Hand-over after the visit to a laboratory supply house.

They want a metal screw clamp for pinching soft laboratory tubing, to throttle a flow or stop it. Their customers keep adding clamps to rigs that are already running, so it must go onto a connected line from the side.

**Use**
- Silicone, rubber and PVC tubing, up to 16 mm outside, to be throttled.
- Full shut-off of silicone tubing 12 mm outside, 8 mm bore, and of thin tubing 6 mm outside with 0.5 mm walls.
- Worked by fingers, often gloved: 200 N mm at most to shut the 12 mm tubing. Somebody will twist with all their strength, about 450 N mm, and that must not bend it.
- From first touch to shut on the 12 mm tubing in 10 turns or fewer. A quarter turn may change the squeeze by 0.3 mm at most.
- The setting must hold overnight, unattended, near pumps.

**Size**
- It hangs on the tubing: 50 g at most.
- When closed, no longer than 80 mm and no thicker than 20 mm, because lines run side by side.

**Surroundings**
- Freezers at -60 °C, drying ovens at 150 °C.
- Wiped with water or 70 % ethanol. It must come apart by hand for cleaning. Bleach and acids are excluded.

**Business**
- 20,000 a year.
- Factory cost of 1.20 euros at most, packed.

Our maker is a small-metalware shop working wire, strip and bar. It has no hardening furnace. Final assembly is one packer's bench, with no riveting or pressing.

---

**Getting onto a connected line**

The tubing cannot be threaded through anything, so the clamp needs a mouth wider than 16 mm that then closes well enough to carry the pinch.

A rectangular frame with a hinged gate does this, but the gate needs a pin and a latch. A C-frame with a central screw fits the length too, but it wants a knob fixed to the screw and a pad held on its tip. Both need joints that the packer's bench cannot make, and both resist being taken apart by hand.

I choose a hook. One long leg is both frame and screw, a crossbar is the anvil, and a short leg closes the far side. A jaw slides on the long leg and swings about it to open the mouth. A nut behind the jaw pushes it towards the crossbar. That is three pieces, held together by the thread alone, which serves both the cost and the cleaning.

The legs stand 27 mm apart on their axes, which leaves 21.7 mm clear. With the jaw swung square to the hook, its flange still takes 6 mm from the long leg's axis, so the mouth is 27 - 2.65 - 6 = 18.3 mm. The 12 x 8 tubing flattens to about π x 8 / 2 + 4 = 16.6 mm and lies flat. Tubing of 16 mm with 2 mm walls would need almost 23 mm, so it throttles but folds at its edges if crushed. The brief asks no more, and wider legs would lengthen the lever on the hook.

**Choosing the screw**

Shutting 12 x 8 silicone takes 12 - 0.85 x 4 = 8.6 mm of travel from first touch. Ten turns then ask for at least 0.86 mm pitch, and the quarter-turn limit allows at most 1.2 mm. M6 x 1 fits, with 8.6 turns and 0.25 mm per quarter turn. Its lead angle is 3.4°, against a friction angle of 8.5° at an oiled coefficient of 0.15, so it should not run back.

I estimate 80 N to shut that tubing. With thread, collar and guide friction, the nut needs about 1.45 N mm for each newton of pinch, so 80 N takes about 115 N mm. A full 450 N mm gives about 310 N.

With the tubing central, that force acts 13.5 mm from the long leg. I make the hook from 5.3 mm wire, close to the M6 pitch diameter, so the thread can be rolled up from it. The leg sees 310 x 13.5 / 14.6 = 286 MPa in bending, plus 14 MPa in tension. At the same force, an M5 hook, of about 4.5 mm wire, would see about 470 MPa in bending in the straight leg alone, and its 0.8 mm pitch would need 8.6 / 0.8 = 10.75 turns, which is too many. An M8 hook would weigh about 38 g and take the clamp past 50 g.

With no furnace, the wire must serve as it is bought. The bends have a 2.85 mm inside radius, just over half the wire. Curvature raises the stress there to about 470 MPa with central tubing. Thin tubing against the short leg, where 290 N acts at 19 mm, raises it to about 610 MPa. Friction of 0.12 instead of 0.15 would let the same twist pull about 370 N there, which makes 610 x 370 / 290, or about 780 MPa. Cold-drawn wire yields at about 480 MPa and would stay bent. So I take bolt steel 23MnB4 bought in already hardened and tempered, with at least 900 MPa yield.

**Keeping the jaw square**

The tubing lies beside the screw and tries to tip the jaw. A flat 1.5 mm plate with a 6.2 mm hole on 6 mm crests could tilt by 0.2 / 1.5, which is about 3 mm at the far end of the pressing face. It would never shut the thin tubing. A solid aluminium block would guide well, but it weighs about 20 g and needs cutting and drilling, which the cost aim will not carry.

So the jaw is a channel folded from 1.5 mm S355 strip, at about 11 g. One flange presses the tubing and the other seats the nut. Their guide openings are 21 mm apart between mid-planes. The nut cannot pull the jaw back; the tubing must push it. Guides closer than 2 x 0.45 x 13.5 = 12 mm would jam on a dry leg with central tubing, so 21 mm leaves room.

The rolled thread stands 0.35 mm proud of the wire. The seat's hole bears on the crests, while the pressing flange's slot bears on plain wire. If both openings were 6.2 mm wide and centred on the leg, the jaw would tip 0.55 mm over 21 mm before both bore, and the pressing face would drop about 0.5 mm across the window. I stagger the two by that 0.55 mm, so the jaw stands square when both bear. Below a 0.7 mm gap the seat runs onto the thread's tapered end and tips, but by less than 0.1 mm. The thread ends 43 mm from the tip, which keeps the slot on plain wire up to a 20 mm gap. Beyond that the jaw tips back about 1° to pass the crests.

The thin tubing needs a gap of about 0.85 mm. The pressing flange therefore ends 4 mm short of the short leg's axis, and the slot reaches 4 mm from the long leg's axis. The flange meets the hook's bends at a gap of about 0.45 mm. If it ran 1 mm further it would stop at about 1.5 mm.

The web runs out in a 45° slope to a rounded nose, which rests on the short leg. I put it on the side where friction under the tightening nut drags it against the leg, so tightening keeps the mouth closed. The short leg is 32.5 mm long from the crossbar's outside, so the whole nose still bears at a 20 mm gap.

**The nut**

It is 16 mm across, inside the 20 mm limit, and 17 mm long for a fingertip. In steel it would weigh about 21 g and bring the clamp to about 54 g. In aluminium 6061-T6 it weighs about 7 g. An ABS knob would soften in the oven. A 9 mm collar, 0.3 mm high, keeps the rubbing close to the screw and the rim off the seat.

**Making and assembling it**

At 20,000 a year, each piece can start from stock close to its final section:

- **Hook:** the wire is cut and chamfered, its thread is rolled while it is straight, and then it gets two equal bends. The thread ends almost 19 mm before the bend.
- **Jaw:** pierced, trimmed and folded in a progressive die, then tumbled. That asks for one thickness and equal inside radii, here 1.2 mm. The web sits close to the screw to shorten the lever on the seat, so both guide openings run 0.3 mm into the bends.
- **Nut:** turned from 16 mm bar, with thread and thrust face cut in one chucking so that they run true, then tumbled.

Hook and jaw are barrel zinc plated and passivated, which costs less than stainless and suits water and ethanol. The plater bakes the hook before passivating it, because hydrogen from the plating can crack hardened wire that was bent cold. Nothing is bought in as a finished part.

To assemble, hold the hook with its threaded end free. Slide the jaw on, pressing flange first and tipped back about 1°, with its nose on the short leg. Oil the long leg and the nut's collar, and run the nut up, collar first.

**Check against the brief**

The model that follows still has the hook's wire as cold drawn, not hardened and tempered, and lacks the jaw's catch and the dry lubricant called for below; all three hold up its release.

- Side loading, tubing to 16 mm: met, with an 18.3 mm mouth. A 20 mm gap takes such tubing in, but the force to throttle it in rubber and PVC has still to be measured.
- Shut-off: the gap closes to about 0.45 mm, enough for both tubings. The thin one must lie clear of the legs, because the pressing face stops short of them. Tightness is to be tested.
- 200 N mm to shut: to be tested when oiled; the estimated 80 N gives about 115 N mm. Gloved fingers are to try it too. Missed when quite dry, at about 420 N mm. The oven and the ethanol remove oil, so it must be oiled again. To end that, hook and nut need a dry lubricant film that survives both, with friction near the oiled 0.15, since a slicker one would load the hook more; it has to be found and tested, and adds a coating to the cost.
- 450 N mm without bending: to be tested. Thin tubing against the short leg gives about 610 MPa at the inside of the hook's bend, and about 780 MPa at a friction of 0.12, under the wire's 900 MPa yield. Rolling and bending wire this hard have to be tried. Cold bending also leaves stress of its own in the bends, so the set after a full twist is to be measured. With central tubing the bend reaches about 470 MPa. In the jaw's seat, which pliers can bend, I estimate 250 of 355 MPa, and about 300 at the lower friction. The pressing flange is to be tested with thin tubing at its end.
- Turns and fineness: met, 8.6 turns and 0.25 mm per quarter turn.
- Holding overnight: missed. Only friction keeps the loaded jaw from swinging, and a sideways tug can open it. The jaw needs a catch on the short leg that lets go only once the nut is backed off; its shape is to be worked out, and it may add turns to opening the mouth. The setting is then to be tested beside a pump.
- Mass: met, 40 g.
- Size when closed: met, 70 mm long and 16 mm thick.
- Temperature and wiping: the jaw, the nut and the zinc suit them; the finish is to be tested over repeated cycles. The hook's toughness at -60 °C isn't shown: hardened bolt steel is normally rated to about -50 °C, and cold bending costs it some. Bent hooks must take the full twist at -60 °C before release.
- Apart by hand: met. The price is that nothing stops the nut from running off the end; the buyer has yet to be asked whether that will do.
- 1.20 euros: not costed. Three pieces, plated steel, a folded jaw and assembly without joining all serve it; the hardened wire, its baking and the dry film count against it.

design.py (build123d, millimetres) builds the pieces and their assembly, and ends with product, the parts list, where each made piece names the folder of its shop programs. Its other words: bodies: what moves as one, the first standing still; joints: a tree, each at 0 in the pose drawn; holds_by: the pair that keeps a setting, or hand, or load; stops: copies that meet at the end of a range; followers: pushed along until they touch; order: each copy with the way it comes from, and how far; show: about six seconds of the product at work; stands: false if it is held, hung or bolted down; comes_out: pulls right out; pushed: stays until it is moved on; yearly: how many are made in a year; spec: the ratings, loads, sizes and flows of such a product; turn: leaves its place by turning.

FILE: design.py
from math import asin, degrees, pi, sqrt

from build123d import *


# Hook: one wire, left as cold drawn, its thread rolled up from the pitch diameter
THREAD, PITCH = 6, 1  # ISO metric M6, right hand
THREAD_LENGTH = 43  # runs on inside the jaw
RUN_OUT = 1.5  # of that length: a ramp of 13 degrees that leads the jaw onto the crests
TIP_CHAMFER = 0.3  # of the wire; takes the threaded end below its root, ISO 4753
WIRE = 5.3
CREST = (THREAD - WIRE) / 2
LENGTH = 70
SHORT_LEG = 32.5
SPAN = 27  # between the axes of the legs; tubing to 14 lies flat between them, wider tubing folds at its edges
HOOK_RADIUS = 5.5  # on the wire's centre line
HOOK_INSIDE = HOOK_RADIUS - WIRE / 2
CROSSBAR = LENGTH - WIRE / 2

# Jaw: a channel of strip
SHEET = 1.5
BEND_IN = 1.2
BEND_OUT = BEND_IN + SHEET
K_FACTOR = 0.38
ALLOWANCE = pi / 2 * (BEND_IN + K_FACTOR * SHEET)
JAW_HEIGHT = 22.5
WEB_HEIGHT = JAW_HEIGHT - 2 * BEND_OUT
BACK = 6.3  # from the long leg to the back edge
HEEL = 14  # from the long leg to the foot of the 45 degree slope
NOSE_RADIUS = 1
RELIEF = 4  # from each leg to the pressing face, which so clears the hook's bends
PRESS_END = SPAN - RELIEF
WEB = 4  # from the long leg to the inside of the web
FLANGE = 6  # from the long leg to the flanges' free edge
CORNER = 3  # of the flanges; lets the pressing face swing past the short leg
GUIDE_HOLE = 6.2  # passes the thread's crests
# The holes are staggered. The tubing presses the seat's hole onto the crests and the back of the pressing flange's
# slot onto the plain wire; both bear, as drawn, when the jaw stands square
SEAT_HOLE = (THREAD - GUIDE_HOLE) / 2
SLOT_FROM, SLOT_TO = (GUIDE_HOLE - WIRE) / 2, RELIEF - GUIDE_HOLE / 2
ROOT = WEB - BEND_IN
FLANGE_FLAT = ROOT + FLANGE
TOE = HEEL - ALLOWANCE

# Nut
NUT_D, NUT_LENGTH = 16, 17
NUT_CHAMFER = 1
COLLAR_D, COLLAR = 9, 0.3  # takes the thrust near the screw and keeps the rim off the seat
KNURL_LENGTH = NUT_LENGTH - COLLAR
COUNTERSINK = 6.6
KNURL_TEETH, KNURL_ROWS, KNURL_DEPTH = 48, 16, 0.3  # DIN 82 RGE 1.0
KNURL_FILL = 0.94  # a tooth's share of the pitch
KNURL_SINK = 0.02  # of a tooth's foot into the core

# Setting
AXIS_Z = NUT_D / 2
NUT_Y = 12  # thread that stands out of the nut
JAW_Y = NUT_Y + NUT_LENGTH
GAP = LENGTH - WIRE - JAW_Y - JAW_HEIGHT
# The pressing face meets the hook's bends at a gap of 0.43, which shuts off walls down to 0.3
LEAST_GAP = HOOK_INSIDE - sqrt(HOOK_INSIDE**2 - (HOOK_RADIUS - RELIEF)**2)
REST = degrees(asin((WEB - WIRE / 2) / SPAN))  # the nose lies on the short leg, where tightening holds it
FULL_SWING = 360 + REST - degrees(asin((WEB + SHEET + WIRE / 2) / SPAN))  # the web meets that leg from behind


def make_hook():
    with BuildPart() as hook:
        with BuildLine():
            FilletPolyline((0, 0), (0, CROSSBAR), (SPAN, CROSSBAR), (SPAN, LENGTH - SHORT_LEG), radius=HOOK_RADIUS)
        with BuildSketch(Plane.XZ):
            Circle(WIRE / 2)
        sweep()
        chamfer([end.edge() for end in hook.faces().filter_by(Plane.XZ)], TIP_CHAMFER)
        # Rolled thread with its lead and run-out
        with BuildSketch():
            Polygon((WIRE / 2, TIP_CHAMFER), (THREAD / 2, TIP_CHAMFER + CREST), (THREAD / 2, THREAD_LENGTH - RUN_OUT),
                    (WIRE / 2, THREAD_LENGTH), align=None)
        revolve(axis=Axis.Y)
    return hook.part


def make_jaw():
    low, high = BEND_OUT, JAW_HEIGHT - BEND_OUT
    with BuildPart() as jaw:
        with BuildSketch(Plane.XY.offset(WEB)) as web:
            Polygon((-BACK, low), (HEEL, low), (HEEL + WEB_HEIGHT, high), (-BACK, high), align=None)
            fillet(web.vertices().sort_by(Axis.X)[-1], NOSE_RADIUS)
        extrude(amount=SHEET)
        # Pressing flange and its bend
        with BuildSketch(Plane.XZ.offset(-JAW_HEIGHT)) as pad:
            Polygon((-BACK, -FLANGE), (PRESS_END, -FLANGE), (PRESS_END, ROOT), (-BACK, ROOT), align=None)
            fillet(pad.vertices().group_by(Axis.Y)[0], CORNER)
        flange = extrude(amount=SHEET)
        revolve(flange.faces().sort_by(Axis.Z)[-1], Axis((0, high, ROOT), (1, 0, 0)), 90)
        # Seat of the nut and its bend
        with BuildSketch(Plane.XZ) as seat:
            Polygon((-BACK, -FLANGE), (TOE - FLANGE_FLAT, -FLANGE), (TOE, ROOT), (-BACK, ROOT), align=None)
            fillet(seat.vertices().group_by(Axis.Y)[0], CORNER)
        extrude(amount=-SHEET)
        with BuildSketch(Plane.XY.offset(ROOT)):
            Polygon((-BACK, 0), (HEEL, 0), (HEEL, SHEET), (-BACK, SHEET), align=None)
        revolve(axis=Axis((0, low, ROOT), (-1, 0, 0)), revolution_arc=90)
        # The slope winds on through that bend
        wind = Helix(4 * ALLOWANCE, ALLOWANCE, BEND_OUT, lefthand=True, mode=Mode.PRIVATE)
        with BuildSketch(Plane.XZ.offset(-low)):
            with Locations((HEEL, WEB + SHEET / 2)):
                Rectangle(2 * ALLOWANCE, SHEET + BEND_IN, align=(Align.MIN, Align.CENTER))
        sweep(path=Plane((HEEL, low, ROOT), x_dir=(0, 0, 1), z_dir=(-1, 0, 0)) * wind, is_frenet=True, mode=Mode.SUBTRACT)
        # Guide hole and guide slot
        with BuildSketch(Plane.XZ), Locations((SEAT_HOLE, 0)):
            Circle(GUIDE_HOLE / 2)
        extrude(amount=-BEND_OUT, mode=Mode.SUBTRACT)
        with BuildSketch(Plane.XZ.offset(-JAW_HEIGHT)):
            SlotCenterPoint(((SLOT_FROM + SLOT_TO) / 2, 0), (SLOT_TO, 0), GUIDE_HOLE)
        extrude(amount=BEND_OUT, mode=Mode.SUBTRACT)
    return jaw.part


def make_nut():
    root, edge = NUT_D / 2 - KNURL_DEPTH, NUT_CHAMFER - KNURL_DEPTH
    rise = (KNURL_LENGTH - 2 * edge) / (KNURL_ROWS + 1)
    across, along = KNURL_FILL * pi * root / KNURL_TEETH, KNURL_FILL * rise
    with BuildPart() as tooth:
        with BuildSketch(Plane.YZ.offset(root - KNURL_SINK)) as foot:
            Polygon((across, 0), (0, along), (-across, 0), (0, -along))
        loft([foot.sketch.face(), Vertex(NUT_D / 2, 0, 0)])
    with BuildPart() as nut:
        Cylinder(root, KNURL_LENGTH, align=(Align.CENTER, Align.CENTER, Align.MIN))
        chamfer(nut.edges().filter_by(GeomType.CIRCLE), edge)
        with Locations((0, 0, KNURL_LENGTH)):
            Cone(COLLAR_D / 2 + COLLAR, COLLAR_D / 2, COLLAR, align=(Align.CENTER, Align.CENTER, Align.MIN))
        with Locations(Plane.XY.offset(NUT_LENGTH), -Plane.XY):
            CounterSinkHole(THREAD / 2, COUNTERSINK / 2, counter_sink_angle=90)
        # Knurl: each row is turned by half a tooth
        rows = [Location((0, 0, edge + row * rise), (0, 0, row * 180 / KNURL_TEETH)) for row in range(1, KNURL_ROWS + 1)]
        with Locations(*rows), PolarLocations(0, KNURL_TEETH):
            add(tooth.part)
    return nut.part


if __name__ == "__main__":
    assembly = Compound(children=[
        Location((0, 0, AXIS_Z)) * make_hook(),  # Hook-1
        Location((0, JAW_Y, AXIS_Z), (0, REST, 0)) * make_jaw(),  # Jaw-1
        Location((0, NUT_Y, AXIS_Z), (-90, 0, 0)) * make_nut(),  # Nut-1
    ])

TURN = 360 / PITCH  # degrees of the nut to a millimetre of the jaw
OFF, SHUT = -JAW_Y, GAP - LEAST_GAP
SWING = 90
TIP = 1.2  # degrees that the jaw tips back in its slot to pass over the thread, at gaps over 20
PINCH = 310  # newtons on the tubing from the fingers' full 450 N mm on the nut, oiled; soft tubing shuts at 80

# Handling, for silicone tubing 12 x 8: the jaw touches it, its walls meet, it is tight
TUBING, WALL = 12, 2
TOUCH, FLAT, TIGHT = (round((GAP - gap) * TURN) for gap in (TUBING, 2 * WALL, 0.85 * 2 * WALL))
LOOSE = -2 * TURN
THREADS = ["Nut-1", "Hook-1"]
SQUEEZE = [THREADS, ["Nut-1", "Jaw-1"], "spring-back of the squeezed tubing"]
ON_NUT = {"joint": "nut", "grip": "Nut-1", "at": [0, NUT_Y + NUT_LENGTH / 2, NUT_D], "hold": "Hook-1", "source": "worked"}
ON_JAW = {"joint": "jaw.turn", "grip": "Jaw-1", "at": [HEEL, JAW_Y + JAW_HEIGHT / 2, AXIS_Z + WEB], "hold": "Hook-1",
          "by": [["Jaw-1", "Hook-1"]], "source": "worked"}

product = {
    "name": "Screw tubing pinch clamp",
    "yearly": 20000,
    "pieces": {
        "Hook": {"folder": "hook", "material": "bolt steel 23MnB4", "finish": "zinc steel",
                 "threads": [{"male": True, "d": THREAD, "pitch": PITCH, "from": [0, 0, 0], "to": [0, THREAD_LENGTH, 0]}]},
        "Jaw": {"folder": "jaw", "material": "structural steel S355", "finish": "zinc steel"},  # S355MC strip, which folds to 0.25 t
        "Nut": {"folder": "nut", "material": "aluminium 6061-T6", "finish": "aluminium",
                "threads": [{"male": False, "d": THREAD, "pitch": PITCH, "from": [0, 0, 0], "to": [0, 0, NUT_LENGTH]}]},
    },
    "bodies": {"hook": ["Hook-1"], "jaw": ["Jaw-1"], "nut": ["Nut-1"]},
    "joints": [
        {"name": "nut", "type": "screw", "on": "hook", "moves": "nut", "at": [0, NUT_Y, AXIS_Z], "axis": [0, 1, 0],
         "pitch": PITCH, "range": [OFF * TURN, SHUT * TURN], "comes_out": True},
        {"name": "jaw", "type": "turn-slide", "on": "hook", "moves": "jaw", "at": [0, JAW_Y, AXIS_Z], "axis": [0, 1, 0],
         "range": {"slide": [OFF - JAW_HEIGHT, SHUT], "turn": [-FULL_SWING, 0]}, "holds_by": "hand", "comes_out": True},
    ],
    # The nut only pushes; the tubing, which is not drawn, or a finger brings the jaw back
    "followers": [{"joint": "jaw.slide", "between": ["Jaw-1", "Nut-1"], "pushed": True}],
    "stops": [{"joint": "jaw.turn", "at": 0, "between": ["Jaw-1", "Hook-1"]},
              {"joint": "jaw.turn", "at": -FULL_SWING, "between": ["Jaw-1", "Hook-1"]},
              {"joint": "jaw.slide", "at": SHUT, "between": ["Jaw-1", "Hook-1"]}],
    "order": [
        {"put": ["Hook-1"]},
        {"put": ["Jaw-1"], "from": [0, -1, 0], "travel": JAW_Y + JAW_HEIGHT + 2,
         "turn": {"at": [0, JAW_Y + SHEET, AXIS_Z], "axis": [0, 0, 1], "angle": TIP}},
        {"put": ["Nut-1"], "from": [0, -1, 0], "travel": JAW_Y + 2},
    ],
    "show": [
        {"move": {"jaw.turn": -180}, "seconds": 1},
        {"move": {"jaw.turn": 0}, "seconds": 1},
        {"move": {"nut": 12.5 * TURN}, "seconds": 2.5},
        {"move": {"nut": 0, "jaw.slide": 0}, "seconds": 2},
    ],
    "stands": False,  # it hangs on the tubing
    "spec": {
        "size": [None, LENGTH, NUT_D], "grams": 40, "meets": ["water", "ethanol"], "range_c": [-80, 200],
        "mates": [], "wetted": [],  # it grips only the outside of tubing, which has no standard face
        # Travel from the drawn setting; from a gap of 20 the stroke is 19.6
        "work": [{"drive": "nut", "by": "finger", "out": "jaw.slide", "travel": SHUT, "newtons": PINCH}],
        "loads": [{"on": "Jaw-1", "newtons": PINCH, "way": [0, -1, 0], "at": [SPAN / 2, JAW_Y + JAW_HEIGHT, AXIS_Z]},
                  {"on": "Hook-1", "newtons": PINCH, "way": [0, 1, 0], "at": [SPAN / 2, LENGTH - WIRE, AXIS_Z]}],
        "acts": [
            {"act": "back nut off", **ON_NUT, "from": 0, "to": LOOSE, "by": [THREADS],
             "curve": [[0, 2], [LOOSE, 2]]},
            {"act": "swing jaw open", **ON_JAW, "from": 0, "to": -SWING,
             "curve": [[0, 0.06], [-SWING, -0.01]]},
            {"act": "hook over tubing", "mate": "silicone tubing 12 x 8", "grip": "Hook-1", "at": [SPAN / 2, CROSSBAR, AXIS_Z],
             "by": ["its weight"], "curve": [[0, 0.4], [SHORT_LEG, 0.4]], "source": "worked"},
            {"act": "swing jaw shut", **ON_JAW, "from": -SWING, "to": 0,
             "curve": [[-SWING, 0.02], [0, -0.05]]},
            {"act": "throttle tubing", **ON_NUT, "from": LOOSE, "to": FLAT, "by": SQUEEZE,
             "curve": [[LOOSE, 2], [TOUCH, 2], [(TOUCH + FLAT) / 2, 15], [FLAT, 38]]},
            {"act": "shut tubing off", **ON_NUT, "from": FLAT, "to": TIGHT, "by": SQUEEZE,
             "curve": [[FLAT, 38], [TIGHT, 120]]},
            {"act": "release tubing", **ON_NUT, "from": TIGHT, "to": 0, "by": SQUEEZE,
             "curve": [[TIGHT, 85], [FLAT, 20], [TOUCH, 2], [0, 2]]},
        ],
    },
}
